**Stereo flat preamplifier: product brief**

**Who and why**
- For listeners with several record players and tape decks who want source choice, level and clean gain, with no tone controls.
- Studio look. It stands on a shelf and isn't mounted in a rack.

**What it does**
- Sources: one moving-coil cartridge (60 µV), two moving-magnet cartridges (2.5 mV), tuner, auxiliary and three tape decks (150 mV).
- Two outputs of 1 V to power amplifiers, and a loop for an external unit.
- Recording source chosen apart from listening source.
- Volume, balance, mono, subsonic filter, quick muting.

**Must fit**
- Shelf opening 500 mm wide, 105 mm high, 420 mm deep; leads hang behind.
- Phono plugs to IEC 60603-14, with bodies up to 13 mm across, side by side.
- An earth terminal for each record player.
- Mains 220 to 240 V, 50 Hz, at most 40 W.

**Targets**
- At most 9 kg.
- Pulled forward by its front with 120 N in all: no lasting bend.
- Packed, it survives 10 g shocks.
- Hum and noise 60 dB below a 0.2 mV moving-coil signal.
- No thump at switch-on or switch-off.
- Silent, on all day, in rooms up to 35 °C.
- Safety to IEC 62368-1, earthed.
- Dealers can reach both sides of the circuitry without taking it out.

**Business**
- 3,000 a year.
- Factory cost up to €450; tooling up to €60,000.
- We are a mid-sized audio maker with sheet-metal, machining, welding and electronics assembly shops. Outside suppliers offer castings, mouldings, pressings, extrusions, woodwork, plating, painting, windings and catalogue components.

# The design

## What the brief comes down to

Fifteen stereo pairs of sockets, ten controls and a mains transformer share one low box with a 60 µV signal. Hum decides the plan view, and shelf height decides the section.

Load cases:
- **Pull:** the brief asks for 120 N. I take twice a rated weight of 7.0 kg, about 140 N, or 70 N at each end of the front.
- **Shock:** the transformer weighs 1.15 kg, so 10 g gives 1.15 × 98 = 113 N.

## Keeping the transformer away from the cartridge

| Choice | Taken | Alternative, and why it loses |
|---|---|---|
| Transformer | Rear left, in its own steel bay, 242 mm from the middle of the moving-coil stage | Front left, behind the power switch: about 155 mm away. With the field falling as the cube of distance, about four times as much reaches the stage |
| Boards | Two on one level, main board in front, socket board behind | Stacked, the upper board over the whole lower one: 42 mm of volume control, 46 mm of socket blocks and two 1.6 mm boards make 91 mm. A 105 mm opening less 13 mm feet and two 1 mm sheets leaves 90 mm, before any clearance. A shorter upper board would still hide parts that dealers must reach |
| Source switches | At the sockets, turned by long shafts | Behind the front panel: up to 15 stereo pairs would run forward; now 8 stereo leads cross between the boards |
| Sheet metal | Turret punched or laser cut, then folded | Press tools: €60,000 over 12 sheet designs is €5,000 each, with nothing left for moulds |

A partition across the case and a short wall behind it close off the transformer bay. Both are steel; 1 mm of aluminium would hardly affect a 50 Hz field. The power lever stands in front of this bay, so the sheathed mains lead runs along the left wall, clear of the main board's edge. The price is mains voltage at the front, under an insulating boot.

The moving-coil stage sits on the main board under a tinned steel shield. Its signal has to cross more than 200 mm from its socket, in a screened lead of its own. Two screws hold the shield on 30 mm spacers: soldered down, it would hide the stage from a dealer.

## One row of controls, worked at a distance

All controls fit one row on a 450 × 78 mm panel. The selectors are 47 mm apart with 28 mm knobs, which leaves at least 19 mm between them at any setting.

Each selector turns a 6 mm shaft, 200.5 mm long, in a bush in the subpanel. Its fork straddles a 2 mm pin in a coupler on the switch spindle, so the two axes needn't line up exactly. The fork is 2.1 mm wide: 0.1 mm of play across 6 mm is about 1° each way, against 30° between positions.

The mono and external-unit buttons drive slide switches on the rear board through flexible bands, with 3.5 mm of stroke. Their signals therefore stay near the sockets. The subsonic switch is on the main board, directly behind its button.

Volume and balance share one bought control with concentric spindles: a 30 mm knob inside a 36 mm ring.

## Pulling it out of the shelf

Two 8 mm steel handles take the pull. Treated as a simple beam, the grip sees 70 × 49 / 4 = 860 N·mm, or 17 MPa.

M5 screws clamp handle, sleeve, panel and a 2.5 mm steel bracket together. The bracket takes the pull to the side wall, so the aluminium panel doesn't have to. The M5 screws are 13.75 mm from the middle of the bracket's web: 70 × 13.75 = 963 N·mm. At the weakest row of holes 58 mm of width remains, which gives 16 MPa; DC01 yields from about 140 MPa.

## A chassis that opens above and below

Subpanel, side walls, partition and rear panel form the frame. Lid and bottom are plain covers with seven screws each, so a dealer reaches the boards from both sides. The transformer therefore can't stand on the bottom. It has its own 1.5 mm plate between the left wall and the short wall, stressed to about 22 MPa at 10 g.

Two rails carry the main board, and the partition's foot carries the front of the rear board. Solid, they would hide strips of the solder side 17 to 18 mm wide, so they have 10 mm windows between the standoffs. The boards lie 11 mm above this sheet, and a probe leaning by up to about 35° reaches what the windows' edges cover. Beyond the end screws, where there is no window, the strips carry no joints. With 0.8 kg allowed for the filled main board, 10 g puts 39 N on each rail. Even if all of it acts in the middle, 39 × 370 / 4 = 3,600 N·mm gives 102 MPa in the metal that the windows leave.

Most sheet is 1 mm. At 2 mm, lid and bottom alone would add 1.9 kg and take an estimated 7.6 kg past the 9 kg limit. The side walls are 1.5 mm, because the M4 clinch standoffs for the side covers need 1.3 mm.

Two rows of slots in the lid, one on each side of the partition, give 55 cm² of opening, 7 cm² of it above the partition's lip. No fan is fitted: the hotter regulator is estimated at 1.3 W, and 1.3 × 18 K/W puts its heat sink 23 K above the air inside.

## Pieces, materials and processes

| Pieces | Material | Process, and what it asks |
|---|---|---|
| Subpanel, side walls, partition, short wall, rails, transformer plate, bottom | Galvanised DX51D | Turret punch, fold (not the bottom); drawn collars for M3 threads; no paint |
| Lid, side covers, rear panel | DC01 | Turret punch, fold (not the lid), paint; a forming tool for the side covers' 4 mm recess; webs between slots wider than the sheet is thick |
| Handle brackets, shield | DC01, 2.5 and 0.6 mm | Laser, fold; holes clear of the bends |
| Front panel | 6063-T6, 4 mm | Cut from flat bar, anodise; rounded slot corners |
| Selector knobs | 6063-T6 | Extruded bar, machined; one section throughout |
| Round knobs, ring, sleeves | 6061-T6 | Turned, anodised |
| Handles | S235 rod | Drilled, tapped, bent, nickel plated |
| Shafts; couplers, ground posts | 11SMnPb30; brass C360 | Turned from bar |
| Shorting links | Brass C260 | Bent rod, nickel plated |
| Buttons, guide, feet; lens; lamp holder | ABS; acrylic; silicone | Five small moulds; draft on the deep faces of the rigid ones |
| Light masks; button springs | Felt; stainless 304 | Die cut; coiled |
| Boards | FR4 | Etched, drilled, soldered |

The cost aim settles several of these. Side walls, side covers and brackets are each one design for both sides; the left wall is the right one turned over. Inside sheets need no paint.

Transformer, switches, muting relay, volume control, sockets, fuse holder, voltage selector, heat sinks and fasteners are bought. The sockets are at least 15 mm apart in a row, with 16 mm between rows.

## Building from the partition outwards

1. Partition, short wall, transformer plate, rear board, rear panel.
2. Side walls and rails, main board, subpanel with its switches, brackets.
3. Mains wiring in the empty bay, then the transformer lowered in.
4. Couplers, then shafts from the front with their circlips.
5. Buttons, springs, masks, front panel, handles, knobs.
6. Electrical setting, side covers, bottom, lid.

## Check against the brief

| Target | Verdict |
|---|---|
| Shelf 500 × 105 × 420 mm | Met: 450 × 92 × 374 mm over handles, screw heads and ground posts |
| 9 kg | Met: rated 7.0 kg; the sum of the pieces is nearer 7.6 kg |
| Sources, outputs, loop, controls | Met: 15 stereo pairs, ten controls |
| Signal levels | To be tested |
| 13 mm plugs | Met: 2 mm between bodies at the closest |
| Earth terminals | Met: three |
| Mains, 40 W | Met by rating: 220/240 V selector, 30 W |
| 120 N pull | Met by calculation: 16 MPa in the bracket at 140 N, and 27 MPa if one handle takes all 120 N; the bracket's M3 screws, 27 mm apart front to back, then see 120 × 15 / 27 = 67 N of tension |
| 10 g packed | To be tested; only the transformer plate and the board rails are calculated |
| Hum and noise | To be tested, with the shield held by its two screws |
| No thump | To be tested; a relay on the main board holds both outputs at ground when at rest; the circuit that keeps it there until the others have settled, and drops it as soon as the mains goes, isn't in the model yet |
| Silent, all day, 35 °C | No fan; temperatures and the transformer's own hum to be tested |
| IEC 62368-1 | To be tested, including earth continuity and small objects falling through the slots above the transformer bay |
| Both sides of boards reachable | Met: lid and bottom come off, windows in the rails and the partition's foot open the solder side, and the shield lifts off after two screws |
| €450 and €60,000 | Not costed: piece prices, the five moulds, the other tools and the shop hours for 3,000 a year have to be worked out; shared left and right pieces, unpainted inner sheets, standard punching and bought switches serve it |

Weak spots, all but the first still open:
- The side covers' bolt heads stand 0.8 mm proud of the face.
- The bottom has no slots, so cooling air must enter by the lid and the seams. If the unit runs too hot at 35 °C, the bottom must get slots.
- Estimates still to be tested: distortion rises to about 0.02% at 20 kHz and 10 V; about 4% of channels may need a capacitor changed to hold record equalisation within 0.2 dB; the direct output's offset drifts by 0.4 mV/K, so it is set warm; the record equaliser's phase margin may be as low as 19°, so its compensation must be changed before release.
- Near 10% low mains the main regulator runs out of headroom and only filters. Either the transformer's secondary voltage must go up or the regulator's output down.

## Handles that invite carrying

The handles are there for a forward pull, but people will carry the unit by them all the same and could drop 7.6 kg on their feet. Handles, brackets and screws are therefore sized for holding it level too, with the load doubled for a jerk.

The centre of mass lies about 170 mm behind the panel's face. Each side bears 37.3 N: 37.3 × 170 = 6,340 N·mm, which the two M5 screws, 49 mm apart, take as 129 N of pull above and as much push below.
- **Bracket:** each half sees 129 × 13.75 = 1,774 N·mm on 29 mm of width. That is 59 MPa, or 117 MPa with a jerk. At 2 mm thick it would be 187 MPa, well past the 140 MPa at which DC01 may yield.
- **Grip:** 37.3 × 201 / 2 = 3,750 N·mm gives 75 MPa, or 149 MPa with a jerk; S235 yields at 235 MPa.
- **Bracket's M3 screws:** at most 100 N of shear each, or 200 N with a jerk, where an M3 screw bears over 1,000 N.

These are sums only: before release, the handles must still pass a load test with the unit held level.

design.py (build123d, millimetres) builds the pieces and their assembly, and ends with product, the parts list, where each made piece names the folder of its shop programs. Its other words: bodies: what moves as one, the first standing still; joins: how the copies of a body hold; joints: a tree, each at 0 in the pose drawn; couples: gears, screws, belts and cables; springs: their two ends; cables: drawn only; order: each copy with the way it comes from, and how far; show: about six seconds of the product at work; yearly: how many are made in a year; spec: the ratings, loads, sizes and flows of such a product. Part 1 of 2:

FILE: design.py
"""Stereo flat preamplifier. y runs back from the panel's face; heights (h) count from the panel's middle."""
from math import radians, tan

from build123d import *


# Case
MID_Z = 51
CASE_W, CASE_H, DEPTH = 404, 76, 330
T = 1                                   # sheet thickness and inner bend radius
CHASSIS_W, CHASSIS_H = 370, CASE_H - 2 * T   # between the side walls
WALL_T = 1.5                            # side walls and transformer plate; M4 clinch standoffs need 1.3
WALL_X, UNDER_H = CHASSIS_W / 2 + WALL_T, -CASE_H / 2
FLOOR_H = WALL_T - CHASSIS_H / 2        # the side walls' lower flanges, on which rails and partition stand
LID_W, LID_Y = 378, 4.5
LID_SCREWS = [(-130, 9.5), (130, 9.5), (-179, 59), (179, 59), (-179, 303), (179, 303), (0, 322)]
VENT_COUNT, VENT_PITCH, VENT_L, VENT_W, VENT_ROWS = 60, 5.4, 16, 3, (196.5, 221)
COVER_Y, COVER_D, SEAM = 53, 12, 0.2
RECESS_Y, RECESS_L, RECESS_W, RECESS_R, RECESS_D = 201, 226, 21, 3, 4   # its floor
COVER_BOLTS = [(RECESS_Y - 99, 0), (RECESS_Y + 99, 0)]
FEET = [(x, y) for x in (-147, 147) for y in (40, 292)]
FOOT_D, FOOT_H, FOOT_WALL, FOOT_DRAFT = 22, MID_Z + UNDER_H, 2, 5
CLEAR, PILOT = 3.6, 2.2                 # clearance for M3 (ISO 273 coarse); pilot for 2.9 mm screws in plastic
COLLAR_H = {T: 1.1, WALL_T: 1.3}        # drawn collars for M3, by sheet thickness
LOCK_WASHERS = {3: (3.2, 6, 0.4), 4: (4.3, 8, 0.5), 5: (5.3, 10, 0.6)}   # DIN 6798 A: bore, outside, thickness
STANDOFF_D = {3: 4.2, 4: 7.1}           # shanks of the M3 and M4 clinch standoffs

# Chassis
FLANGE, WALL_Y = 13, 5
SUB_Y, SUB_FLANGE = 23, 18              # the subpanel's rear face
PILOT_X, PILOT_D, PILOT_DEPTH = (CHASSIS_W - T) / 2, 5, 2.5   # blind holes in the front panel, for two tabs of the subpanel
PEG_D, PEG_H, CLAMP_Y, CLAMP_HOLE = 4, 0.9, 135, 4.8   # half-sheared pegs for the handle brackets; the mains lead's clamp
PARTITION_Y, PARTITION_H, PARTITION_LIP, PARTITION_FOOT = 210, -2 * FLOOR_H, 8, 20   # its rear face; its upper and lower flange
REAR_Y = 315                            # the rear panel's inner face
FLANGE_SPAN, SCREW_IN, SCREW_H = 342, 8, 20
SCREEN_X, SCREEN_H = -86, 64
SCREEN_SCREWS = [(SCREEN_X - SCREW_IN, h) for h in (-SCREW_H, SCREW_H)]
WALL_SCREWS = [(y, h) for y in (PARTITION_Y - T + SCREW_IN, REAR_Y + SCREW_IN) for h in (-SCREW_H, SCREW_H)]
RAIL_Y, RAIL_W, RAIL_H, RAIL_END, RAIL_SCREW_Z = (76, 196), 18, 9, 14, 9
RAIL_SCREWS = [(y, FLOOR_H + RAIL_SCREW_Z) for y in RAIL_Y]
WINDOW_W, WINDOW_GAP = 10, 12           # openings in rails and partition; the sheet left between them at each standoff
PLATE_L, PLATE_W, PLATE_H = CHASSIS_W / 2 + SCREEN_X - T, 62, -32.5   # the tray under the transformer
PLATE_LIP, PLATE_END, PLATE_SCREW_Z, PLATE_PITCH = 9, 16, 10, 32
TRANSFORMER_AT, TRANSFORMER = ((PLATE_L - CHASSIS_W) / 2, 250), (66, 56, 52)
TRANSFORMER_HOLES = [(i * 24, j * 15) for i in (-1, 1) for j in (-1, 1)]
PLATE_SCREWS = [(TRANSFORMER_AT[1] + j * PLATE_PITCH / 2, PLATE_H + PLATE_SCREW_Z) for j in (-1, 1)]
GROMMET_D, GROMMET_BORE, GROMMET_H = 25, 20, 16   # finished leads pass with their plugs on
GROMMETS = {"mains": -166, "supply": -120, "bands": -66, "phono": 98, "line": 136}

# Front panel
PANEL_W, PANEL_H, PANEL_T, RACK_SLOT, EDGE = 450, 78, 4, 5.5, 0.4
HANDLE_X, HANDLE_PITCH, HANDLE_D, HANDLE_R, HANDLE_OUT = 201.5, 49, 8, 12, 31
HANDLE_SEATS = [(x, h) for x in (-HANDLE_X, HANDLE_X) for h in (-HANDLE_PITCH / 2, HANDLE_PITCH / 2)]
HANDLE_THREAD, HANDLE_CORE, HANDLE_TAP_L, HANDLE_DRILL_L, HANDLE_HOLE = 5, 4.2, 9.5, 11, 6.4
SLEEVE_D, SLEEVE_L = 13, 4.5
SLEEVE_BORE, SLEEVE_HOLE, SLEEVE_FLOOR = 8.2, 5.5, 1.5
BRACKET_T, BRACKET_L, BRACKET_W, BRACKET_H = 2.5, 47, 23, 70
BRACKET_SCREWS = [(SUB_Y - SCREW_IN, 0), (42, -SCREW_H), (42, SCREW_H)]
BRACKET_PEGS = [(SUB_Y - SCREW_IN, h) for h in (-25, 25)]
POWER_X, MUTING_X = -159.5, 102
LEVER_X = (POWER_X, MUTING_X)
SLOT_W, SLOT_L, SLOT_H = 6, 19.5, -5
SLOT_R = 1.2                            # corners of the lever slots
LEVER_KNOB_D, LEVER_KNOB_L, LEVER_KNOB_Y = 7, 16, -5
LEVER_D, LEVER_TIP, LEVER_PIVOT_Y, LEVER_SWING, LEVER_SWITCH_L = 5, 6, 26, 20, 22
LEVER_THREAD, LEVER_CORE, LEVER_TAP_L, LEVER_DRILL_L = 4, 3.3, LEVER_TIP + 2, LEVER_TIP + 4
LEVER_SCREWS = [(x, h) for x in LEVER_X for h in (-12, 12)]
MASK_W, MASK_L, MASK_R, MASK_T, MASK_Y, MASK_HOLE = 20, 32, 2, 1, 11, LEVER_D - 0.6
LAMP_AT, LENS_D, LENS_OUT = (POWER_X, 22), 4.5, 0.8
LENS_RIM_D, LENS_RIM_T, LAMP_D, LAMP_HOLE, HOLDER_D, HOLDER_GRIP = 6.5, 1.2, 5, 8, 10, 0.5
LENS_GATE_X = LENS_RIM_D / 2 - 0.5      # a flat on the rim keeps the gate's vestige clear of the lamp holder
BUTTON_PITCH, BUTTON_H, BUTTON_D, BUTTON_OUT, COLLAR_D = 25.4, -12.5, 9.2, 6, 13
BUTTON_X = [-124.5 + i * BUTTON_PITCH for i in range(3)]
GUIDE_T, GUIDE_W, BUTTON_WALL, BUTTON_SEAT = 2, 20, 2.5, 3
PLUNGER, PLUNGER_BORE, PLUNGER_HOLE, STROKE, PUSH_SWITCH_L = 3.3, 5.6, 7, 3.5, 30
GUIDE_Y, BUTTON_Y = PANEL_T + GUIDE_T, 15.5   # rear faces of guide and buttons
BUTTON_RIM_D, BUTTON_RIM_T = 13, 1.5    # the spring's seat
SPRING_D, SPRING_WIRE, SPRING_COILS, SPRING_FREE, SPRING_L = 12, 0.6, 5, 12.5, BUTTON_Y - BUTTON_RIM_T - GUIDE_Y
SELECTOR_PITCH, SELECTOR_W, SELECTOR_H, SELECTOR_L, SELECTOR_Y = 47, 9.5, 28, 20, -1
SELECTOR_X = [-31.5 + i * SELECTOR_PITCH for i in range(3)]   # record, input, phono
VOLUME_X, KNOB_D, KNOB_L, KNOB_Y = 149, 30, 18, -9
RING_D, RING_L, RING_Y, RING_GAP = 36, 13.5, 2, 1
RING_RECESS, OUTER_BORE, OUTER_D = 3, 9.1, 9   # seat on the hollow balance spindle
VOLUME_SWEEP, TICK_COUNT, TICK_FROM, TICK_TO = 300, 21, 20.5, 22.5   # the volume scale
TICK_ANGLES = [VOLUME_SWEEP * (i / (TICK_COUNT - 1) - 0.5) for i in range(TICK_COUNT)]
LINE_W, LINE_L = 0.6, 3.5               # engraved vee lines: ticks and pointers

# Shafts and knob seats
BORE, SHAFT_D, SHAFT_HOLE, FLAT, SEAT_DEPTH = 6.1, 6, 7.5, 0.5, 13   # for the standard 6 mm control shaft
KNOB_SCREW_Z, RING_SCREW_Z, SET_SCREW_L, FLAT_L = 7.5, 6.5, 10, 12
SWITCH_Y, SWITCH_W, WAFER_PITCH, WAFERS = PARTITION_Y, 32, 10, (4, 2, 1)
NECK_D, NECK_L, NECK_HEAD, SWITCH_PEG_H = 10, 7, 2, -12   # M10 x 0.75 on rotary switches and shaft bushes
COUPLER_Y, COUPLER_D, COUPLER_L, COUPLER_SCREW, COUPLER_SCREW_L = 191, 15, 20, 5, 5
MOUTH_D, MOUTH_L, PIN_D, PIN_Z, FORK_W, FORK_L = 6.5, 9, 2, 7, 2.1, 5.5   # the shaft's fork straddles the coupler's pin
SHAFT_Y = SELECTOR_Y - SEAT_DEPTH + 0.5
SHAFT_L = COUPLER_Y - PIN_Z + 3 - SHAFT_Y
CLIP_D, CLIP_T, GROOVE_W = 5, 0.7, 0.75   # DIN 6799 size 5
GROOVES = [SUB_Y - NECK_L - 0.15 - GROOVE_W - SHAFT_Y, SUB_Y + NECK_HEAD + 0.15 - SHAFT_Y]   # from the shaft's front end
BUSH_D, BUSH_L, POT_W, POT_L = 12, 11, 40, 70

# Boards and electrics
BOARD_T, BOARD_HOLE, BOARD_STANDOFF = 1.6, 3.2, 12
BOARD_H = FLOOR_H + BOARD_STANDOFF
PARTS_H = BOARD_H + BOARD_T
MAIN_BOARD = ((-140, SUB_Y + 1), (170, PARTITION_Y - 4))   # opposite corners
REAR_BOARD = ((-78, PARTITION_Y + 2), (172, REAR_Y - 1))
RAIL_X = (-132, -60, 88, 162)
MAIN_SCREWS = [(x, y) for y, row in zip(RAIL_Y, (RAIL_X[:-1], RAIL_X)) for x in row]   # the volume control's nut holds the front right corner
REAR_SCREWS = [(x, PARTITION_Y + 11) for x in (-70, 110, 162)]   # the socket blocks hold the rear edge
SINKS, SINK_W, SINK_D, SINK_H = [(-62, 178), (-62, 134)], 28, 12, 25   # the regulators' heat sinks
SHIELD_W, SHIELD_L, SHIELD_Y, SHIELD_T, TAB_W, TAB_L, TAB_PITCH = 124, 68, 61, 0.6, 3, 3.5, 48   # its tabs only locate it
SPACER_L = 30
SHIELD_H = PARTS_H + SPACER_L + SHIELD_T
SHIELD_SCREWS = [(SELECTOR_X[1] + i * (SHIELD_W / 2 - 5), SHIELD_Y) for i in (-1, 1)]   # outside the head amplifier's ground island
RELAY_AT = (130, 140)
TAB_SLOT = (1.2, TAB_W + 1.2)
SHIELD_TABS = [(SELECTOR_X[1] + i * (SHIELD_W - SHIELD_T) / 2, SHIELD_Y + j * TAB_PITCH / 2) for i in (-1, 1) for j in (-1, 1)]
PLUGS = {"supply": (-118, 184), "lamp supply": (-131, 132), "lamp": (-134, 62), "muting": (106, 70), "ground": (112, 296)}   # where cables meet the boards
LEADS = {   # each stereo signal has a screened lead of its own: plug on the main board, grommet, plug on the rear board
    "MC": ((-18, 102), "phono", (64, 292)), "PHONO": ((-1, 102), "phono", (46, 250)), "STEPPED": ((32, 102), "phono", (68, 250)), "EQ": ((49, 102), "phono", (90, 250)),
    "FLAT": ((84, 90), "line", (114, 248)), "RETURN": ((116, 82), "line", (130, 248)), "OUT": ((141, 101), "line", (146, 248)), "LINE": ((158, 101), "line", (162, 248))}
POUR_LEFT, POUR_FRONT, POUR_REAR = MAIN_BOARD[0][0] + 1, MAIN_BOARD[0][1] + 1, MAIN_BOARD[1][1] - 1   # the main board's copper
SUPPLY_LINK, HEAD_LINK = (-95, 143), (40.5, 98.5)   # the one wire link across the edge of each of its ground islands
SUPPLY_ISLAND = [(POUR_LEFT, 83), (-54, 83), (-54, 104), (SUPPLY_LINK[0], 104), (SUPPLY_LINK[0], 165), (-84, 165), (-84, POUR_REAR), (POUR_LEFT, POUR_REAR)]
HEAD_ISLAND = [(-36, POUR_FRONT), (15, POUR_FRONT), (15, 80), (15.5, 80), (15.5, POUR_FRONT), (68, POUR_FRONT),   # slit, so that each return runs beside its input
               (68, HEAD_LINK[1]), (-9, HEAD_LINK[1]), (-9, 104), (-36, 104)]   # no ground passes in front of it, so the subsonic switch returns beside its feed
MODE_AT, MODE_L, LOOP_AT, LOOP_L = (114, 263), 20, (114, 278), 54   # slide switches: band end and length
SLIDER_H, SLIDER_OUT = PARTS_H + 6, 8

# Rear panel
RCA_D, RCA_PIN, RCA_OUT, RCA_PITCH, RCA_ROWS, RCA_BODY = 8.3, 3.2, 9.5, 15, (9, -7), 10   # phono socket, IEC 60603-14
BLOCKS = {"output": 154.5, "loop": 118.5, "line": 82.5, "magnet": 37.5, "tape 1": 1.5, "tape 2": -28.5, "tape 3": -58.5}
COIL_X, BLOCK_SCREW_H = 60, 20
SOCKETS = [(x, h) for x in (COIL_X, *[b + i * RCA_PITCH / 2 for b in BLOCKS.values() for i in (-1, 1)]) for h in RCA_ROWS]
BLOCK_SCREWS = [(x, BLOCK_SCREW_H) for x in (COIL_X, *BLOCKS.values())]
LINK_LEG, LINK_R, LINK_GAP = 11, 4.5, 1
POSTS = [(46 + i * 38, -28.8) for i in (-1, 0, 1)]
POST_FLATS, POST_COLLAR_L, POST_IN, POST_OUT, POST_RELIEF, POST_HOLE = 8, 15, 6, 8, (2.3, 1.5), 3.3   # the thumb nuts stand clear of the recess
CORD_AT, FUSE_AT, VOLTAGE_AT, EARTH_AT, STRIP_AT = (-166, -20), (-116, 12), (-155, 12), (-116, -20), (-138, -20)
TAG_T, MAINS_HOLE, KEY_W = 0.5, 12.3, 2.3   # the fuse holder's hole has a keyway
KEY_AT = (FUSE_AT[0], FUSE_AT[1] - MAINS_HOLE / 2)
STRIP_SCREWS = [(STRIP_AT[0], STRIP_AT[1] + j * 6) for j in (-1, 1)]
VOLTAGE_SCREWS = [(VOLTAGE_AT[0] + i * 17, VOLTAGE_AT[1]) for i in (-1, 1)]

BASE = (Align.CENTER, Align.CENTER, Align.MIN)
HANG = (Align.CENTER, Align.CENTER, Align.MAX)
STANDING = (Align.CENTER, Align.MIN, Align.MIN)

# The outer face of each folded piece's web; its flanges rise along the normal.
WEB = {"subpanel": Plane.XZ, "rear": Plane.ZX.rotated((0, 90, 0)), "shield": Plane.XY.rotated((180, 0, 0)),
       "side": Plane((0, 0, 0), x_dir=(0, 1, 0), z_dir=(-1, 0, 0)), "bracket": Plane.YZ}


def tray(plane, length, width, flanges, centre=0, t=T):
    """A web with flanges folded up at its edges. flanges: {direction in degrees: (height, span)}."""
    bend = 2 * t
    back = {angle: bend if angle in flanges else 0 for angle in (0, 90, 180, 270)}
    flat = (length - back[0] - back[180], width - back[90] - back[270])
    with BuildPart() as p:
        with Locations(((back[180] - back[0]) / 2, (back[270] - back[90]) / 2)):
            Box(*flat, t, align=BASE)
        for angle, (height, span) in flanges.items():
            reach, edge = (length / 2, flat[1]) if angle in (0, 180) else (width / 2, flat[0])
            across = Plane.XZ.rotated((0, 0, angle))
            with BuildSketch(across):
                with Locations((reach - bend, bend)):
                    Circle(bend)
                    Circle(t, mode=Mode.SUBTRACT)
                    Rectangle(bend, bend, align=(Align.MIN, Align.MAX), mode=Mode.INTERSECT)
            extrude(amount=min(span, edge) / 2, both=True)
            with BuildSketch(across):
                with Locations((reach, bend)):
                    Rectangle(t, height - bend, align=(Align.MAX, Align.MIN))
            extrude(amount=span / 2, both=True)
    return plane.location * Pos(centre, 0) * p.part


def holes(plane, points, d):
    with Locations(*[plane.location * Pos(*point) for point in points]):
        Cylinder(d / 2, 2 * PANEL_W, mode=Mode.SUBTRACT)


def windows(posts, y=0, z=0):
    """Openings between the standoffs of a sheet, through which the solder side is reached."""
    for start, end in zip(posts, posts[1:]):
        with Locations(((start + end) / 2, y, z)):
            Box(end - start - WINDOW_GAP, WINDOW_W, 4 * T, mode=Mode.SUBTRACT)


def collars(points, inward, t=T):
    """Collars tapped M3, drawn inward from these points of a sheet's outer face."""
    with Locations(*[Plane(point, z_dir=inward) for point in points]):
        Cylinder((3 + t) / 2, t + COLLAR_H[t], align=BASE)
        Cylinder(3 / 2, t + COLLAR_H[t], align=BASE, mode=Mode.SUBTRACT)


def lid_collars(points, t=T):
    """In the upper and the lower flange, for the screws of lid and bottom."""
    for side in (-1, 1):
        collars([(x, y, side * CHASSIS_H / 2) for x, y in points], (0, 0, -side), t)


def wall_collars(points, width=CHASSIS_W, t=T):
    """In the left and the right flange, for the screws of the walls."""
    for side in (-1, 1):
        collars([(side * width / 2, y, h) for y, h in points], (-side, 0, 0), t)


def drilled(d, depth):
    """A blind hole up from z = 0 that ends in the point of a 140 degree drill."""
    Cylinder(d / 2, depth, align=BASE, mode=Mode.SUBTRACT)
    with Locations((0, 0, depth)):
        Cone(d / 2, 0, 0.182 * d, align=BASE, mode=Mode.SUBTRACT)


def drafted(d, length, angle=1, mode=Mode.ADD):
    """A round moulded body, up from z = 0, that narrows by this draft."""
    Cone(d / 2, d / 2 - length * tan(radians(angle)), length, align=BASE, mode=mode)


def set_screw_hole(z, d, reach):
    with Locations(Plane.XZ.location * Pos(0, z)):
        Cylinder(d / 2, reach, align=BASE, mode=Mode.SUBTRACT)


def vee_line(start, end, normal):
    """An engraved line from start to end in a face with this normal."""
    way = Vector(end) - Vector(start)
    with BuildPart() as p:
        with BuildSketch(Plane(start, x_dir=normal, z_dir=way)):
            Rectangle(LINE_W / 2 ** 0.5, LINE_W / 2 ** 0.5, rotation=45)
        extrude(amount=way.length)
        with Locations(Plane(start, z_dir=normal), Plane(end, z_dir=normal)):
            Cone(0, LINE_W / 2, LINE_W / 2, align=HANG)
    return p.part


# ---- Front: these pieces have z toward the user and y up

def make_front_panel():
    with BuildPart() as p:
        Box(PANEL_W, PANEL_H, PANEL_T, align=HANG)
        chamfer(p.edges().group_by(Axis.Z)[-1], EDGE)
        with BuildSketch():
            with Locations(*[(x / HANDLE_X * PANEL_W / 2, h) for x, h in HANDLE_SEATS]):
                Rectangle(PANEL_W - 2 * HANDLE_X, RACK_SLOT)
            with Locations(*[(x, SLOT_H) for x in LEVER_X]):
                RectangleRounded(SLOT_W, SLOT_L, SLOT_R)
        extrude(amount=-PANEL_T, mode=Mode.SUBTRACT)
        holes(Plane.XY, HANDLE_SEATS, HANDLE_HOLE)
        holes(Plane.XY, [LAMP_AT], LENS_D)
        holes(Plane.XY, [(x, BUTTON_H) for x in BUTTON_X], COLLAR_D)
        holes(Plane.XY, [(x, 0) for x in SELECTOR_X], SHAFT_HOLE)
        holes(Plane.XY, [(VOLUME_X, 0)], RING_D + 2 * RING_GAP)
        with Locations((0, 0, -PANEL_T)), GridLocations(2 * PILOT_X, 0, 2, 1):
            Cylinder(PILOT_D / 2, PILOT_DEPTH, align=BASE, mode=Mode.SUBTRACT)
        with Locations(*[Pos(VOLUME_X, 0) * Rot(0, 0, angle) for angle in TICK_ANGLES]):
            add(vee_line((0, TICK_FROM, 0), (0, TICK_TO, 0), (0, 0, 1)), mode=Mode.SUBTRACT)
    return p.part


def make_handle():
    leg, half = HANDLE_OUT - SLEEVE_FLOOR, HANDLE_PITCH / 2
    with BuildPart() as p:
        with BuildLine(Plane.YZ):
            FilletPolyline((-half, 0), (-half, leg), (half, leg), (half, 0), radius=HANDLE_R)
        with BuildSketch(Pos(0, -half)):
            Circle(HANDLE_D / 2)
        sweep()
        with Locations((0, -half), (0, half)):
            drilled(HANDLE_CORE, HANDLE_DRILL_L)
            Cylinder(HANDLE_THREAD / 2, HANDLE_TAP_L, align=BASE, mode=Mode.SUBTRACT)
    return p.part


def make_handle_sleeve():
    with BuildPart() as p:
        Cylinder(SLEEVE_D / 2, SLEEVE_L, align=BASE)
        chamfer(p.edges().sort_by(Axis.Z)[-1], EDGE)
        with Locations((0, 0, SLEEVE_L)):
            CounterBoreHole(SLEEVE_HOLE / 2, SLEEVE_BORE / 2, SLEEVE_L - SLEEVE_FLOOR)
    return p.part

def make_volume_knob():
    top = KNOB_D / 2
    with BuildPart() as p:
        Cylinder(top, KNOB_L, align=BASE)
        chamfer(p.edges().filter_by(GeomType.CIRCLE), EDGE)
        drilled(BORE, SEAT_DEPTH)
        set_screw_hole(KNOB_SCREW_Z, 4, top)
        add(vee_line((0, top, -1), (0, top, KNOB_L + 1), (0, 1, 0)), mode=Mode.SUBTRACT)
        add(vee_line((0, top + 1, KNOB_L), (0, top - LINE_L, KNOB_L), (0, 0, 1)), mode=Mode.SUBTRACT)
    return p.part


def make_balance_ring():
    top = RING_D / 2
    with BuildPart() as p:
        Cylinder(top, RING_L, align=BASE)
        chamfer(p.edges().filter_by(GeomType.CIRCLE), EDGE)
        with Locations((0, 0, RING_L)):
            CounterBoreHole(OUTER_BORE / 2, (KNOB_D + RING_GAP) / 2, RING_RECESS)
        set_screw_hole(RING_SCREW_Z, 3, top)
        add(vee_line((0, top, -1), (0, top, RING_L + 1), (0, 1, 0)), mode=Mode.SUBTRACT)
    return p.part


def make_selector_knob():
    top = SELECTOR_H / 2
    with BuildPart() as p:
        with BuildSketch():
            SlotOverall(SELECTOR_H, SELECTOR_W, rotation=90)
        extrude(amount=SELECTOR_L)
        chamfer(p.edges().group_by(Axis.Z)[-1], EDGE)
        drilled(BORE, SEAT_DEPTH)
        set_screw_hole(KNOB_SCREW_Z, 4, top)
        add(vee_line((0, top + 1, SELECTOR_L), (0, top - LINE_L, SELECTOR_L), (0, 0, 1)), mode=Mode.SUBTRACT)
    return p.part


def make_lever_knob():
    with BuildPart() as p:
        Cylinder(LEVER_KNOB_D / 2, LEVER_KNOB_L, align=BASE)
        chamfer(p.edges().filter_by(GeomType.CIRCLE), EDGE)
        drilled(LEVER_CORE, LEVER_DRILL_L)
        Cylinder(LEVER_THREAD / 2, LEVER_TAP_L, align=BASE, mode=Mode.SUBTRACT)
    return p.part

def make_light_mask():
    with BuildPart() as p:
        with BuildSketch():
            RectangleRounded(MASK_W, MASK_L, MASK_R)
            Circle(MASK_HOLE / 2, mode=Mode.SUBTRACT)   # grips the lever
        extrude(amount=-MASK_T)
    return p.part


def make_button():
    """Its spring bears on the rim and keeps it on the plunger; the switch's own spring returns both."""
    length = BUTTON_Y + BUTTON_OUT
    with BuildPart() as p:
        Cylinder(BUTTON_RIM_D / 2, BUTTON_RIM_T, align=BASE)
        drafted(BUTTON_D, length, 0.6)
        fillet(p.edges().filter_by_position(Axis.Z, BUTTON_RIM_T - 0.1, BUTTON_RIM_T + 0.1).sort_by(SortBy.RADIUS)[0], EDGE)
        chamfer(p.edges().sort_by(Axis.Z)[-1], EDGE)
        Box(PLUNGER - 0.08, PLUNGER - 0.08, length - BUTTON_WALL, align=BASE, mode=Mode.SUBTRACT)   # a light push fit on the plunger
        drafted(PLUNGER_BORE, length - BUTTON_WALL - BUTTON_SEAT, mode=Mode.SUBTRACT)
    return p.part


def make_button_guide():
    with BuildPart() as p:
        with BuildSketch():
            RectangleRounded(2 * BUTTON_PITCH + GUIDE_W, GUIDE_W, 3)
        extrude(amount=GUIDE_T, taper=1)
        with Locations((0, 0, GUIDE_T)), GridLocations(BUTTON_PITCH, 0, 3, 1):
            drafted(COLLAR_D - 0.2, PANEL_T)
        with GridLocations(BUTTON_PITCH, 0, 3, 1):
            drafted(BUTTON_D + 1, GUIDE_T + PANEL_T, -1, Mode.SUBTRACT)
    return p.part


def make_button_spring():
    with BuildPart() as p:
        Cylinder(SPRING_D / 2, SPRING_L, align=BASE)
        Hole(SPRING_D / 2 - SPRING_WIRE)
    return p.part


def make_lens():
    with BuildPart() as p:
        Cylinder(LENS_RIM_D / 2, LENS_RIM_T, align=HANG)
        split(bisect_by=Plane.YZ.offset(LENS_GATE_X), keep=Keep.BOTTOM)
        drafted(LENS_D - 0.2, PANEL_T + LENS_OUT)
        fillet(p.edges().sort_by(Axis.Z)[-1], LENS_OUT)
    return p.part


def make_lamp_holder():
    """Sits in the subpanel, grips the lamp and shuts its light in up to the lens."""
    length = SUB_Y - T - PANEL_T
    with BuildPart() as p:
        drafted(HOLDER_D, length)
        Cylinder((LAMP_HOLE + HOLDER_GRIP) / 2, 4, align=HANG)
        with Locations((0, 0, length)):
            CounterBoreHole((LAMP_D - HOLDER_GRIP) / 2, LENS_RIM_D / 2 + 0.2, 3)
    return p.part


# ---- Selector drive

def flat(z, side):
    """A flat for a set screw about z, on the upper (1) or lower (-1) side of a shaft."""
    with Locations((0, side * (SHAFT_D - FLAT), z)):
        Box(SHAFT_D, SHAFT_D, FLAT_L, mode=Mode.SUBTRACT)


def make_selector_shaft():
    with BuildPart() as p:
        Cylinder(SHAFT_D / 2, SHAFT_L, align=HANG)
        chamfer(p.edges().filter_by(GeomType.CIRCLE), EDGE)
        with BuildSketch(*[Plane.XY.offset(-z) for z in GROOVES]):
            Circle(SHAFT_D)
            Circle(CLIP_D / 2, mode=Mode.SUBTRACT)
        extrude(amount=-GROOVE_W, mode=Mode.SUBTRACT)
        flat(-FLAT_L / 2, -1)
        with BuildSketch(Plane.XZ):
            with Locations((0, -SHAFT_L)):
                SlotOverall(2 * FORK_L, FORK_W, rotation=90)
        extrude(amount=SHAFT_D, both=True, mode=Mode.SUBTRACT)
    return p.part


def make_coupler():
    """Fast on the switch's spindle; the shaft can tilt 4 degrees and slide in its mouth."""
    with BuildPart() as p:
        Cylinder(COUPLER_D / 2, COUPLER_L)
        chamfer(p.edges().filter_by(GeomType.CIRCLE), EDGE)
        with Locations((0, 0, COUPLER_L / 2)):
            CounterBoreHole(BORE / 2, MOUTH_D / 2, MOUTH_L)
        holes(Plane.XZ, [(0, PIN_Z)], PIN_D - 0.02)   # reamed; the pin is pressed in
        set_screw_hole(-COUPLER_SCREW, 3, COUPLER_D)
    return p.part


# ---- Case and chassis: these pieces have the product's axes

def cover_plate():
    with Locations((0, LID_Y)):
        Box(LID_W, DEPTH - LID_Y, T, align=STANDING)
    holes(Plane.XY, LID_SCREWS, CLEAR)


def make_lid():
    with BuildPart() as p:
        cover_plate()
        with BuildSketch():
            with Locations(*[(0, y) for y in VENT_ROWS]), GridLocations(VENT_PITCH, 0, VENT_COUNT, 1):
                SlotOverall(VENT_L, VENT_W, rotation=90)
        extrude(amount=T, mode=Mode.SUBTRACT)
    return p.part


def make_bottom():
    """A plain cover: with it off, the solder sides and the ground posts' nuts lie open."""
    with BuildPart() as p:
        cover_plate()
        collars([(x, y, 0) for x, y in FEET], (0, 0, 1))
    return p.part


def make_foot():
    with BuildPart() as p:
        Cylinder(FOOT_D / 2, FOOT_WALL, align=BASE)
        with Locations((0, 0, FOOT_WALL)):
            drafted(FOOT_D, FOOT_H - FOOT_WALL, FOOT_DRAFT)
            drafted(FOOT_D - 3 * FOOT_WALL, FOOT_H, -1, Mode.SUBTRACT)
        fillet(p.edges().filter_by(GeomType.CIRCLE).sort_by(SortBy.RADIUS)[0], 1)
        Hole(CLEAR / 2)
    return p.part


def make_side_cover():
    length = DEPTH - COVER_Y
    long, end = (COVER_D, length), (CASE_W / 2 - WALL_X, CASE_H - 2 * (T + SEAM))   # the ends bear on the side wall
    with BuildPart() as p:
        add(tray(WEB["side"], length, CASE_H, {0: end, 90: long, 180: end, 270: long}, COVER_Y + length / 2))
        for start, mode in ((T, Mode.ADD), (0, Mode.SUBTRACT)):
            with BuildSketch(WEB["side"].offset(start)):
                with Locations((RECESS_Y, 0)):
                    RectangleRounded(RECESS_L + 2 * RECESS_D, RECESS_W + 2 * RECESS_D, RECESS_R + RECESS_D)
            extrude(amount=RECESS_D, taper=45, mode=mode)
        holes(Plane.YZ, COVER_BOLTS, 4.5)
    return p.part


def make_side_wall():
    """The left one is the right one turned over, so it has the holes of both."""
    length = DEPTH - WALL_Y
    with BuildPart() as p:
        add(tray(WEB["side"], length, CHASSIS_H, {90: (FLANGE, length), 270: (FLANGE, length)}, WALL_Y + length / 2, WALL_T))
        lid_collars([(x - WALL_X, y) for x, y in LID_SCREWS if x > FLANGE_SPAN / 2], WALL_T)
        holes(Plane.YZ, BRACKET_SCREWS[:1] + WALL_SCREWS + RAIL_SCREWS + [(y, -h) for y, h in RAIL_SCREWS + PLATE_SCREWS], CLEAR)
        collars([(0, y, h) for y, h in BRACKET_SCREWS[1:]], (-1, 0, 0), WALL_T)
        holes(Plane.YZ, COVER_BOLTS, STANDOFF_D[4])
        holes(Plane.YZ, [(CLAMP_Y, 0)], CLAMP_HOLE)
        for start, mode in ((0, Mode.ADD), (-WALL_T, Mode.SUBTRACT)):
            with Locations(Plane.YZ.offset(start)), Locations(*BRACKET_PEGS):
                Cylinder(PEG_D / 2, PEG_H, align=BASE, mode=mode)
    return p.part


def make_board_rail():
    long, end = (RAIL_H, CHASSIS_W - 14), (RAIL_END, RAIL_W - 6 * T)
    with BuildPart() as p:
        add(tray(Plane.XY, CHASSIS_W, RAIL_W, {0: end, 90: long, 180: end, 270: long}))
        wall_collars([(0, RAIL_SCREW_Z)])
        holes(Plane.XY, [(x, 0) for x in RAIL_X], STANDOFF_D[3])
        windows(RAIL_X)
    return p.part


def make_transformer_plate():
    long, end = (PLATE_LIP, PLATE_L - 12), (PLATE_END, PLATE_W - 14)
    with BuildPart() as p:
        add(tray(Plane.XY, PLATE_L, PLATE_W, {0: end, 90: long, 180: end, 270: long}, t=WALL_T))
        wall_collars([(j * PLATE_PITCH / 2, PLATE_SCREW_Z) for j in (-1, 1)], PLATE_L, WALL_T)
        holes(Plane.XY, TRANSFORMER_HOLES, 4.5)
    return p.part


def make_handle_bracket():
    with BuildPart() as p:
        add(tray(WEB["bracket"], BRACKET_L, BRACKET_H, {180: (BRACKET_W, BRACKET_H)}, PANEL_T + BRACKET_L / 2, BRACKET_T))
        holes(Plane.YZ, BRACKET_SCREWS, CLEAR)
        holes(Plane.YZ, BRACKET_PEGS, PEG_D + 0.2)
        holes(Plane.XZ, [(x - WALL_X, h) for x, h in HANDLE_SEATS if x > 0], SLEEVE_HOLE)
    return p.part


def end_panel(plane, flange):
    long, end = (flange, FLANGE_SPAN), (flange, CHASSIS_H - 6 * T)
    return tray(plane, CHASSIS_W, CHASSIS_H, {0: end, 90: long, 180: end, 270: long})


def make_subpanel():
    with BuildPart() as p:
        add(end_panel(WEB["subpanel"], SUB_FLANGE))
        with Locations((0, PANEL_T - PILOT_DEPTH + 0.3 - SUB_Y)), GridLocations(2 * PILOT_X, 0, 2, 1):   # tabs that locate the front panel
            Box(T, FLANGE, PILOT_D - 0.2, align=(Align.CENTER, Align.MIN, Align.CENTER))
        lid_collars([(x, y - SUB_Y) for x, y in LID_SCREWS[:2]])
        wall_collars([(-SCREW_IN, 0)])
        holes(Plane.XZ, [LAMP_AT], LAMP_HOLE)
        holes(Plane.XZ, LEVER_SCREWS, BOARD_HOLE)
        holes(Plane.XZ, [(x, 0) for x in (*LEVER_X, VOLUME_X)], BUSH_D + 1)
        holes(Plane.XZ, [(x, BUTTON_H) for x in BUTTON_X], PLUNGER_HOLE)
        holes(Plane.XZ, [(x, 0) for x in SELECTOR_X], NECK_D + 0.2)
    return p.part


def make_partition():
    """Carries the rotary switches and, on its lower flange, the rear board."""
    end = (FLANGE, PARTITION_H - 6 * T)
    with BuildPart() as p:
        add(tray(WEB["rear"], CHASSIS_W, PARTITION_H, {0: end, 90: (PARTITION_FOOT, CHASSIS_W - 10), 180: end, 270: (PARTITION_LIP, FLANGE_SPAN)}))
        wall_collars([(SCREW_IN, h) for h in (-SCREW_H, SCREW_H)])
        holes(Plane.XZ, SCREEN_SCREWS, CLEAR)
        holes(Plane.XZ, [(x, GROMMET_H) for x in GROMMETS.values()], GROMMET_D)
        holes(Plane.XZ, [(x, 0) for x in SELECTOR_X], NECK_D + 0.2)
        holes(Plane.XZ, [(x, SWITCH_PEG_H) for x in SELECTOR_X], BOARD_HOLE)
        holes(Plane.XY, [(x, y - PARTITION_Y + T) for x, y in REAR_SCREWS], STANDOFF_D[3])
        windows([x for x, _ in REAR_SCREWS], REAR_SCREWS[0][1] - PARTITION_Y + T, FLOOR_H)
    return p.part


def make_short_wall():
    length, end = REAR_Y - PARTITION_Y, (FLANGE, SCREEN_H)
    with BuildPart() as p:
        add(tray(WEB["side"], length, SCREEN_H, {0: end, 180: end}, length / 2))
        for y, inward in ((0, 1), (length, -1)):
            collars([(x - SCREEN_X, y, h) for x, h in SCREEN_SCREWS], (0, inward, 0))
        holes(Plane.YZ, [(y - PARTITION_Y, h) for y, h in PLATE_SCREWS], CLEAR)
    return p.part


def make_rear_panel():
    with BuildPart() as p:
        add(end_panel(WEB["rear"], DEPTH - REAR_Y))
        lid_collars([(x, y - REAR_Y) for x, y in LID_SCREWS[-1:]])
        wall_collars([(SCREW_IN, h) for h in (-SCREW_H, SCREW_H)])
        holes(Plane.XZ, SOCKETS, RCA_D + 2.7)
        holes(Plane.XZ, BLOCK_SCREWS + SCREEN_SCREWS + VOLTAGE_SCREWS + STRIP_SCREWS, CLEAR)
        holes(Plane.XZ, POSTS, POST_HOLE)
        holes(Plane.XZ, [CORD_AT, FUSE_AT, VOLTAGE_AT], MAINS_HOLE)
        with Locations(Plane.XZ), Locations(KEY_AT):
            Box(KEY_W, KEY_W, 2 * T, mode=Mode.SUBTRACT)
        holes(Plane.XZ, [EARTH_AT], 4)
    return p.part


def make_shield():
    height = SHIELD_H - PARTS_H
    with BuildPart() as p:
        add(tray(WEB["shield"], SHIELD_W, SHIELD_L, {0: (height, SHIELD_L), 180: (height, SHIELD_L)}, t=SHIELD_T))
        with Locations((0, 0, -height)), GridLocations(SHIELD_W - SHIELD_T, TAB_PITCH, 2, 2):
            Box(SHIELD_T, TAB_W, TAB_L, align=HANG)
        holes(Plane.XY, [(x - SELECTOR_X[1], y - SHIELD_Y) for x, y in SHIELD_SCREWS], CLEAR)
    return p.part


def board(corners, screws):
    (x0, y0), (x1, y1) = corners
    with Locations((x0, y0)):
        Box(x1 - x0, y1 - y0, BOARD_T, align=Align.MIN)
    holes(Plane.XY, screws, BOARD_HOLE)


def make_main_board():
    with BuildPart() as p:
        board(MAIN_BOARD, MAIN_SCREWS + SHIELD_SCREWS)
        with BuildSketch():
            with Locations(*SHIELD_TABS):
                SlotOverall(TAB_SLOT[1], TAB_SLOT[0], rotation=90)
        extrude(amount=BOARD_T, mode=Mode.SUBTRACT)
    return p.part


def make_rear_board():
    with BuildPart() as p:
        board(REAR_BOARD, REAR_SCREWS)
    return p.part


def make_ground_post():
    with BuildPart() as p:
        Cylinder(1.5, POST_IN, align=HANG)   # M3 at both ends
        Cylinder(1.5, POST_COLLAR_L + POST_OUT, align=BASE)
        with BuildSketch():
            RegularPolygon(POST_FLATS / 2, 6, major_radius=False)
        extrude(amount=POST_COLLAR_L)
        chamfer(p.edges().group_by(Axis.Z)[0] + p.edges().group_by(Axis.Z)[-1], EDGE)
        with BuildSketch(Plane.XY.offset(-POST_RELIEF[1]), Plane.XY.offset(POST_COLLAR_L)):
            Circle(2)
            Circle(POST_RELIEF[0] / 2, mode=Mode.SUBTRACT)
        extrude(amount=POST_RELIEF[1], mode=Mode.SUBTRACT)
    return p.part


def make_shorting_link():
    half, top = RCA_PITCH / 2, LINK_LEG + LINK_R
    with BuildPart() as p:
        with BuildLine(Plane.XZ):
            FilletPolyline((-half, 0), (-half, top), (half, top), (half, 0), radius=LINK_R)
        with BuildSketch(Pos(-half, 0)):
            Circle(RCA_PIN / 2)
        sweep()
    return p.part

# ---- Bought fasteners

def make_pan_screw(d, length, head_d, head_h):
    with BuildPart() as p:
        Cylinder(head_d / 2, head_h, align=BASE)
        fillet(p.edges().sort_by(Axis.Z)[-1], head_h / 2)
        Cylinder(d / 2, length, align=HANG)
        with Locations((0, 0, head_h)), PolarLocations(0, 2, angular_range=180):
            Box(d, d / 4, head_h / 2, align=HANG, mode=Mode.SUBTRACT)
    return p.part


def make_socket_screw(d, length, key, head_d=0):
    """A cap screw, or without a head a set screw."""
    with BuildPart() as p:
        Cylinder(d / 2, length, align=HANG)
        if head_d:
            Cylinder(head_d / 2, d, align=BASE)
        with BuildSketch(p.faces().sort_by(Axis.Z)[-1]):
            RegularPolygon(key / 2, 6, major_radius=False)
        extrude(amount=-d / 2, mode=Mode.SUBTRACT)
    return p.part


def make_nut(d, flats, height):
    with BuildPart() as p:
        with BuildSketch():
            RegularPolygon(flats / 2, 6, major_radius=False)
        extrude(amount=height)
        Hole(d / 2)
    return p.part


def make_round(bore, *steps):
    """A washer, standoff or other round part; steps: (diameter, from z, to z)."""
    with BuildPart() as p:
        for d, z0, z1 in steps:
            with Locations((0, 0, z0)):
                Cylinder(d / 2, z1 - z0, align=BASE)
        if bore:
            holes(Plane.XY, [(0, 0)], bore)
    return p.part


def make_lock_washer(size):
    """Its teeth are left off"""
    bore, d, t = LOCK_WASHERS[size]
    return make_round(bore, (d, 0, t))


def make_circlip():
    with BuildPart() as p:
        Cylinder(5.5, CLIP_T, align=BASE)
        Hole(CLIP_D / 2)
        with Locations((0, -5.5)):
            Box(4.1, 11, 2 * CLIP_T, mode=Mode.SUBTRACT)
    return p.part


# ---- Bought units: z toward the user, y up, origin on the mounting face

def lugs(points, z):
    with Locations(*[(x, y, z) for x, y in points]):
        Box(3, 0.6, 5, align=HANG)


def make_lever_switch():
    with BuildPart() as p:
        Box(16, 32, LEVER_SWITCH_L, align=HANG)
        Box(LEVER_D + 1, 10, 8, align=HANG, mode=Mode.SUBTRACT)
        holes(Plane.YZ, [(0, SUB_Y - LEVER_PIVOT_Y)], 2.1)
        with Locations(*[(0, h) for _, h in LEVER_SCREWS[:2]]):
            Cylinder(1.5, 7, align=HANG, mode=Mode.SUBTRACT)
        lugs([(x, y) for x in (-4, 4) for y in (-8, 0, 8)], -LEVER_SWITCH_L)
    return p.part


def make_switch_boot():
    with BuildPart() as p:
        with Locations((0, 0, 8 - LEVER_SWITCH_L)):
            Box(18, 34, 26, align=HANG)
            Box(15.2, 31.2, 24.5, align=HANG, mode=Mode.SUBTRACT)   # stretched over the switch
            Hole(6.5 / 2)
    return p.part


def make_wire_clamp():
    with BuildPart() as p:
        Cylinder(CLAMP_HOLE / 2 - 0.05, WALL_T + 0.1, align=HANG)
        with Locations((0, 0, -WALL_T - 0.1)):
            Cone(1.5, CLAMP_HOLE / 2 + 0.4, 3, align=HANG)
        Box(8, 1.6, 5, align=HANG, mode=Mode.SUBTRACT)
        Box(12, 8, 12, align=BASE)
        holes(Plane.XZ, [(0, 7)], 6.5)
        with Locations((0, 0, 7)):
            Box(2, 8, 5, align=BASE, mode=Mode.SUBTRACT)
    return p.part

def make_lever():
    arm = LEVER_PIVOT_Y - LEVER_KNOB_Y
    with BuildPart() as p:
        Cylinder(LEVER_THREAD / 2, arm + LEVER_TIP, align=BASE)
        with Locations((0, 0, -2)):
            Cylinder(LEVER_D / 2, arm + 2, align=BASE)
        Cylinder(1, 16, rotation=(0, 90, 0))
    return p.part


def on_board(width, top, length, axis_h):
    """A body that stands on the board behind z = 0."""
    with Locations((0, PARTS_H - axis_h)):
        Box(width, axis_h + top - PARTS_H, length, align=(Align.CENTER, Align.MIN, Align.MAX))


def make_push_switch():
    with BuildPart() as p:
        on_board(10, 5, PUSH_SWITCH_L, BUTTON_H)
        Cylinder(PLUNGER_HOLE / 2 - 0.1, 2.5, align=BASE)   # its nose is located in the subpanel
        Box(PLUNGER + 0.1, PLUNGER + 0.1, 2 * (PUSH_SWITCH_L - 10 + STROKE), mode=Mode.SUBTRACT)
    return p.part


def make_plunger():
    with BuildPart() as p:
        Box(PLUNGER, PLUNGER, PUSH_SWITCH_L - 10, align=HANG)
        Box(PLUNGER, PLUNGER, SUB_Y + 1 + BUTTON_OUT - BUTTON_WALL, align=BASE)
    return p.part


def make_slide_switch(length):
    with BuildPart() as p:
        on_board(12, 4, length, SLIDER_H)
        Box(4.1, 4.1, 10 + STROKE, align=HANG, mode=Mode.SUBTRACT)
    return p.part


def make_slider():
    with BuildPart() as p:
        Box(4, 4, 10, align=HANG)
        Box(4, 4, SLIDER_OUT, align=BASE)
    return p.part


def make_rotary_switch(wafers):
    length = 6 + wafers * WAFER_PITCH
    with BuildPart() as p:
        on_board(SWITCH_W, PARTS_H + 4, length, 0)
        on_board(SWITCH_W, 14, 4, 0)
        Cylinder(7, length, align=HANG)
        for i in range(wafers):
            with Locations((0, 0, 2 - 6 - (i + 0.5) * WAFER_PITCH)):
                on_board(SWITCH_W - 2, 13, 4, 0)
        Cylinder(NECK_D / 2, NECK_L, align=BASE)
        with Locations((0, SWITCH_PEG_H)):   # this peg takes the torque of detents and stops
            Cylinder(1.5, T, align=BASE)
        Cylinder(BORE / 2, 24, mode=Mode.SUBTRACT)
    return p.part


def make_shaft_bush():
    with BuildPart() as p:
        with BuildSketch():
            RegularPolygon(7, 6, major_radius=False)
        extrude(amount=-NECK_HEAD)
        Cylinder(NECK_D / 2, NECK_L, align=BASE)
        Hole(BORE / 2)
    return p.part


def make_spindle(inside, out, side):
    """The shaft of a switch or control, with a flat at its end."""
    with BuildPart() as p:
        with Locations((0, 0, -inside)):
            Cylinder(SHAFT_D / 2, inside + out, align=BASE)
        flat(out - FLAT_L / 2, side)
    return p.part


def make_volume_control():
    with BuildPart() as p:
        on_board(POT_W, POT_W / 2, POT_L, 0)
        Cylinder(BUSH_D / 2, BUSH_L, align=BASE)
        with Locations((0, 0, BUSH_L)):
            CounterBoreHole(BORE / 2, OUTER_BORE / 2, BUSH_L + 26, BUSH_L + 50)
    return p.part


def make_socket_block(columns):
    """Sockets along +z, the body behind z = 0."""
    with BuildPart() as p:
        on_board(columns * RCA_PITCH - 0.5, BLOCK_SCREW_H + 4, RCA_BODY, 0)
        points = [((i - (columns - 1) / 2) * RCA_PITCH, h) for i in range(columns) for h in RCA_ROWS]
        with Locations(*points):
            Cylinder(RCA_D / 2, RCA_OUT, align=BASE)
        with Locations(*[(*point, RCA_OUT) for point in points]):
            Hole(RCA_PIN / 2 - 0.04, 14)   # the contact grips the pin
        with Locations((0, BLOCK_SCREW_H)):
            Hole(PILOT / 2, 9.5)
    return p.part


def make_voltage_selector():
    with BuildPart() as p:
        with BuildSketch():
            SlotOverall(42, 10)
        extrude(amount=-6)
        Cylinder(12, 14, align=HANG)
        Cylinder(5.5, 3, align=BASE)
        with Locations((0, 0, 3)):
            Box(1.2, 11, 1.5, align=HANG, mode=Mode.SUBTRACT)
        holes(Plane.XY, [(x - VOLTAGE_AT[0], 0) for x, _ in VOLTAGE_SCREWS], 3)
        lugs([(0, -6), (-6, 5), (6, 5)], -14)
    return p.part


def make_fuse_holder():
    with BuildPart() as p:
        add(make_round(0, (15, 0, 3), (11, 3, 8), (12, -10, 0), (10, -26, -10)))
        with Locations((0, -6)):
            Box(KEY_W - 0.3, 2, T, align=HANG)
    return p.part


def make_terminal_strip():
    with BuildPart() as p:
        Box(14, 24, 12, align=HANG)
        with Locations(*[(0, h - STRIP_AT[1]) for _, h in STRIP_SCREWS]):
            Hole(PILOT / 2, 9.5)
        lugs([(x, y) for x in (-4, 4) for y in (-8, 0, 8)], -12)
    return p.part


def make_heat_sink():
    """Its regulator is clipped to the face at y = 0."""
    with BuildPart() as p:
        Box(SINK_W, 2, SINK_H, align=STANDING)
        with GridLocations((SINK_W - 1) / 6, 0, 7, 1):
            Box(1, SINK_D, SINK_H, align=STANDING)
    return p.part


def make_relay():
    with BuildPart() as p:
        Box(10, 20, 10, align=BASE)
    return p.part


def make_solder_tag(bore):
    with BuildPart() as p:
        with BuildSketch():
            Circle(bore)
            Rectangle(11, 3, align=(Align.MIN, Align.CENTER))
            Circle(bore / 2, mode=Mode.SUBTRACT)
        extrude(amount=TAG_T)
    return p.part


def make_transformer():
    with BuildPart() as p:
        Box(*TRANSFORMER, align=BASE)
        fillet(p.edges().filter_by(Axis.Z), 8)
        fillet(p.edges().group_by(Axis.Z)[-1], 3)
        with Locations(*TRANSFORMER_HOLES):
            Cylinder(2, 8, align=BASE, mode=Mode.SUBTRACT)
    return p.part


# ---- Places

def pt(x, y, h):
    return [x, y, MID_Z + h]


def up(x, y, h):
    return Pos(*pt(x, y, h))


def down(x, y, h):
    return up(x, y, h) * Rot(180, 0, 0)


def front(x, y, h=0):
    return up(x, y, h) * Rot(90, 0, 0)


def rear(x, y, h):
    return up(x, y, h) * Rot(0, 0, 180) * Rot(90, 0, 0)


def facing(side, x, points):
    """Places at (y, h) on a wall's right (1) or left (-1) face."""
    return [up(x, y, h) * Rot(0, 90 * side, 0) for y, h in points]


def both_sides(x, place=Location()):
    """A place on the right side, and the same turned over to the left."""
    return [up(0, 0, 0) * Rot(0, angle, 0) * Pos(x, 0, 0) * place for angle in (0, 180)]


def sides(x, points):
    return [place for y, h in points for place in both_sides(x, Pos(0, y, h) * Rot(0, 90, 0))]


if __name__ == "__main__":
    back, neck_nut = REAR_Y + T, make_nut(NECK_D, 16, 5)
    flat_r = SHAFT_D / 2 - FLAT
    lock3, lock4, lock5 = [t for *_, t in LOCK_WASHERS.values()]
    case_screw, m3_screw = make_pan_screw(3, 5, 5.6, 2.4), make_pan_screw(3, 6, 5.6, 2.4)
    m4_screw, tapper = make_pan_screw(4, 8, 8, 3.1), make_pan_screw(2.9, 9.5, 5.5, 2.4)
    set_screw, coupler_screw = make_socket_screw(4, SET_SCREW_L, 2), make_socket_screw(3, COUPLER_SCREW_L, 1.5)
    switch_spindle = make_spindle(12, SWITCH_Y - COUPLER_Y - 0.5, 1)
    push_switch, plunger, slider = make_push_switch(), make_plunger(), make_slider()
    socket_block, selector_knob, selector_shaft = make_socket_block(2), make_selector_knob(), make_selector_shaft()
    side_cover, side_wall, bracket = make_side_cover(), make_side_wall(), make_handle_bracket()
    inner_out, outer_out = SUB_Y - KNOB_Y + SEAT_DEPTH - 0.5, SUB_Y - RING_Y + RING_L - RING_RECESS - 0.5
    mode, loop = [up(*at, SLIDER_H) * Rot(0, 0, -90) * Rot(90, 0, 0) for at in (MODE_AT, LOOP_AT)]

    assembly = Compound(children=[
        up(0, 0, UNDER_H) * make_bottom(),  # Bottom-1
        up(0, 0, CHASSIS_H / 2) * make_lid(),  # Lid-1
        *[place * side_wall for place in both_sides(WALL_X)],  # Side wall
        *[place * side_cover for place in both_sides(CASE_W / 2)],  # Side cover
        *[place * bracket for place in both_sides(WALL_X)],  # Handle bracket
        up(0, SUB_Y, 0) * make_subpanel(),  # Subpanel-1
        up(0, PARTITION_Y - T, 0) * make_partition(),  # Partition-1
        *[up(0, y, FLOOR_H) * make_board_rail() for y in RAIL_Y],  # Board rail
        up(*TRANSFORMER_AT, PLATE_H) * make_transformer_plate(),  # Transformer plate-1
        up(SCREEN_X, PARTITION_Y, 0) * make_short_wall(),  # Short wall-1
        up(0, REAR_Y, 0) * make_rear_panel(),  # Rear panel-1
        *[down(x, y, UNDER_H) * make_foot() for x, y in FEET],  # Foot
        front(0, 0) * make_front_panel(),  # Front panel-1
        *[front(x, -SLEEVE_FLOOR) * make_handle() for x in (-HANDLE_X, HANDLE_X)],  # Handle
        *[front(x, 0, h) * make_handle_sleeve() for x, h in HANDLE_SEATS],  # Handle sleeve
        front(VOLUME_X, KNOB_Y) * make_volume_knob(),  # Volume knob-1
        front(VOLUME_X, RING_Y) * make_balance_ring(),  # Balance ring-1
        *[front(x, SELECTOR_Y) * selector_knob for x in SELECTOR_X],  # Selector knob
        *[front(x, SHAFT_Y) * selector_shaft for x in SELECTOR_X],  # Selector shaft
        *[front(x, COUPLER_Y) * Rot(0, 0, 180) * make_coupler() for x in SELECTOR_X],  # Coupler
        *[front(x, LEVER_KNOB_Y) * make_lever_knob() for x in LEVER_X],  # Lever knob
        *[front(x, MASK_Y) * make_light_mask() for x in LEVER_X],  # Light mask
        *[front(x, BUTTON_Y, BUTTON_H) * make_button() for x in BUTTON_X],  # Button
        *[front(x, GUIDE_Y + SPRING_L, BUTTON_H) * make_button_spring() for x in BUTTON_X],  # Button spring
        front(BUTTON_X[1], GUIDE_Y, BUTTON_H) * make_button_guide(),  # Button guide-1
        front(LAMP_AT[0], PANEL_T, LAMP_AT[1]) * make_lens(),  # Lens-1
        front(LAMP_AT[0], SUB_Y - T, LAMP_AT[1]) * make_lamp_holder(),  # Lamp holder-1
        up(0, 0, BOARD_H) * make_main_board(),  # Main board-1
        up(0, 0, BOARD_H) * make_rear_board(),  # Rear board-1
        up(SELECTOR_X[1], SHIELD_Y, SHIELD_H) * make_shield(),  # Shield-1
        *[up(x, y, PARTS_H) * make_nut(3, 5.5, SPACER_L) for x, y in SHIELD_SCREWS],  # Shield spacer
        *[up(x, y, SHIELD_H) * m3_screw for x, y in SHIELD_SCREWS],  # Shield screw
        *[down(x, y, BOARD_H) * m3_screw for x, y in SHIELD_SCREWS],  # Spacer screw
        up(*RELAY_AT, PARTS_H) * make_relay(),  # Muting relay-1
        *[rear(x, back, h) * make_ground_post() for x, h in POSTS],  # Ground post
        *[rear(BLOCKS["loop"], REAR_Y + RCA_OUT + LINK_GAP - LINK_LEG, h) * make_shorting_link() for h in RCA_ROWS],  # Shorting link
        up(*TRANSFORMER_AT, PLATE_H + WALL_T) * make_transformer(),  # Transformer-1
        *[up(x, y, PARTS_H) * make_heat_sink() for x, y in SINKS],  # Heat sink
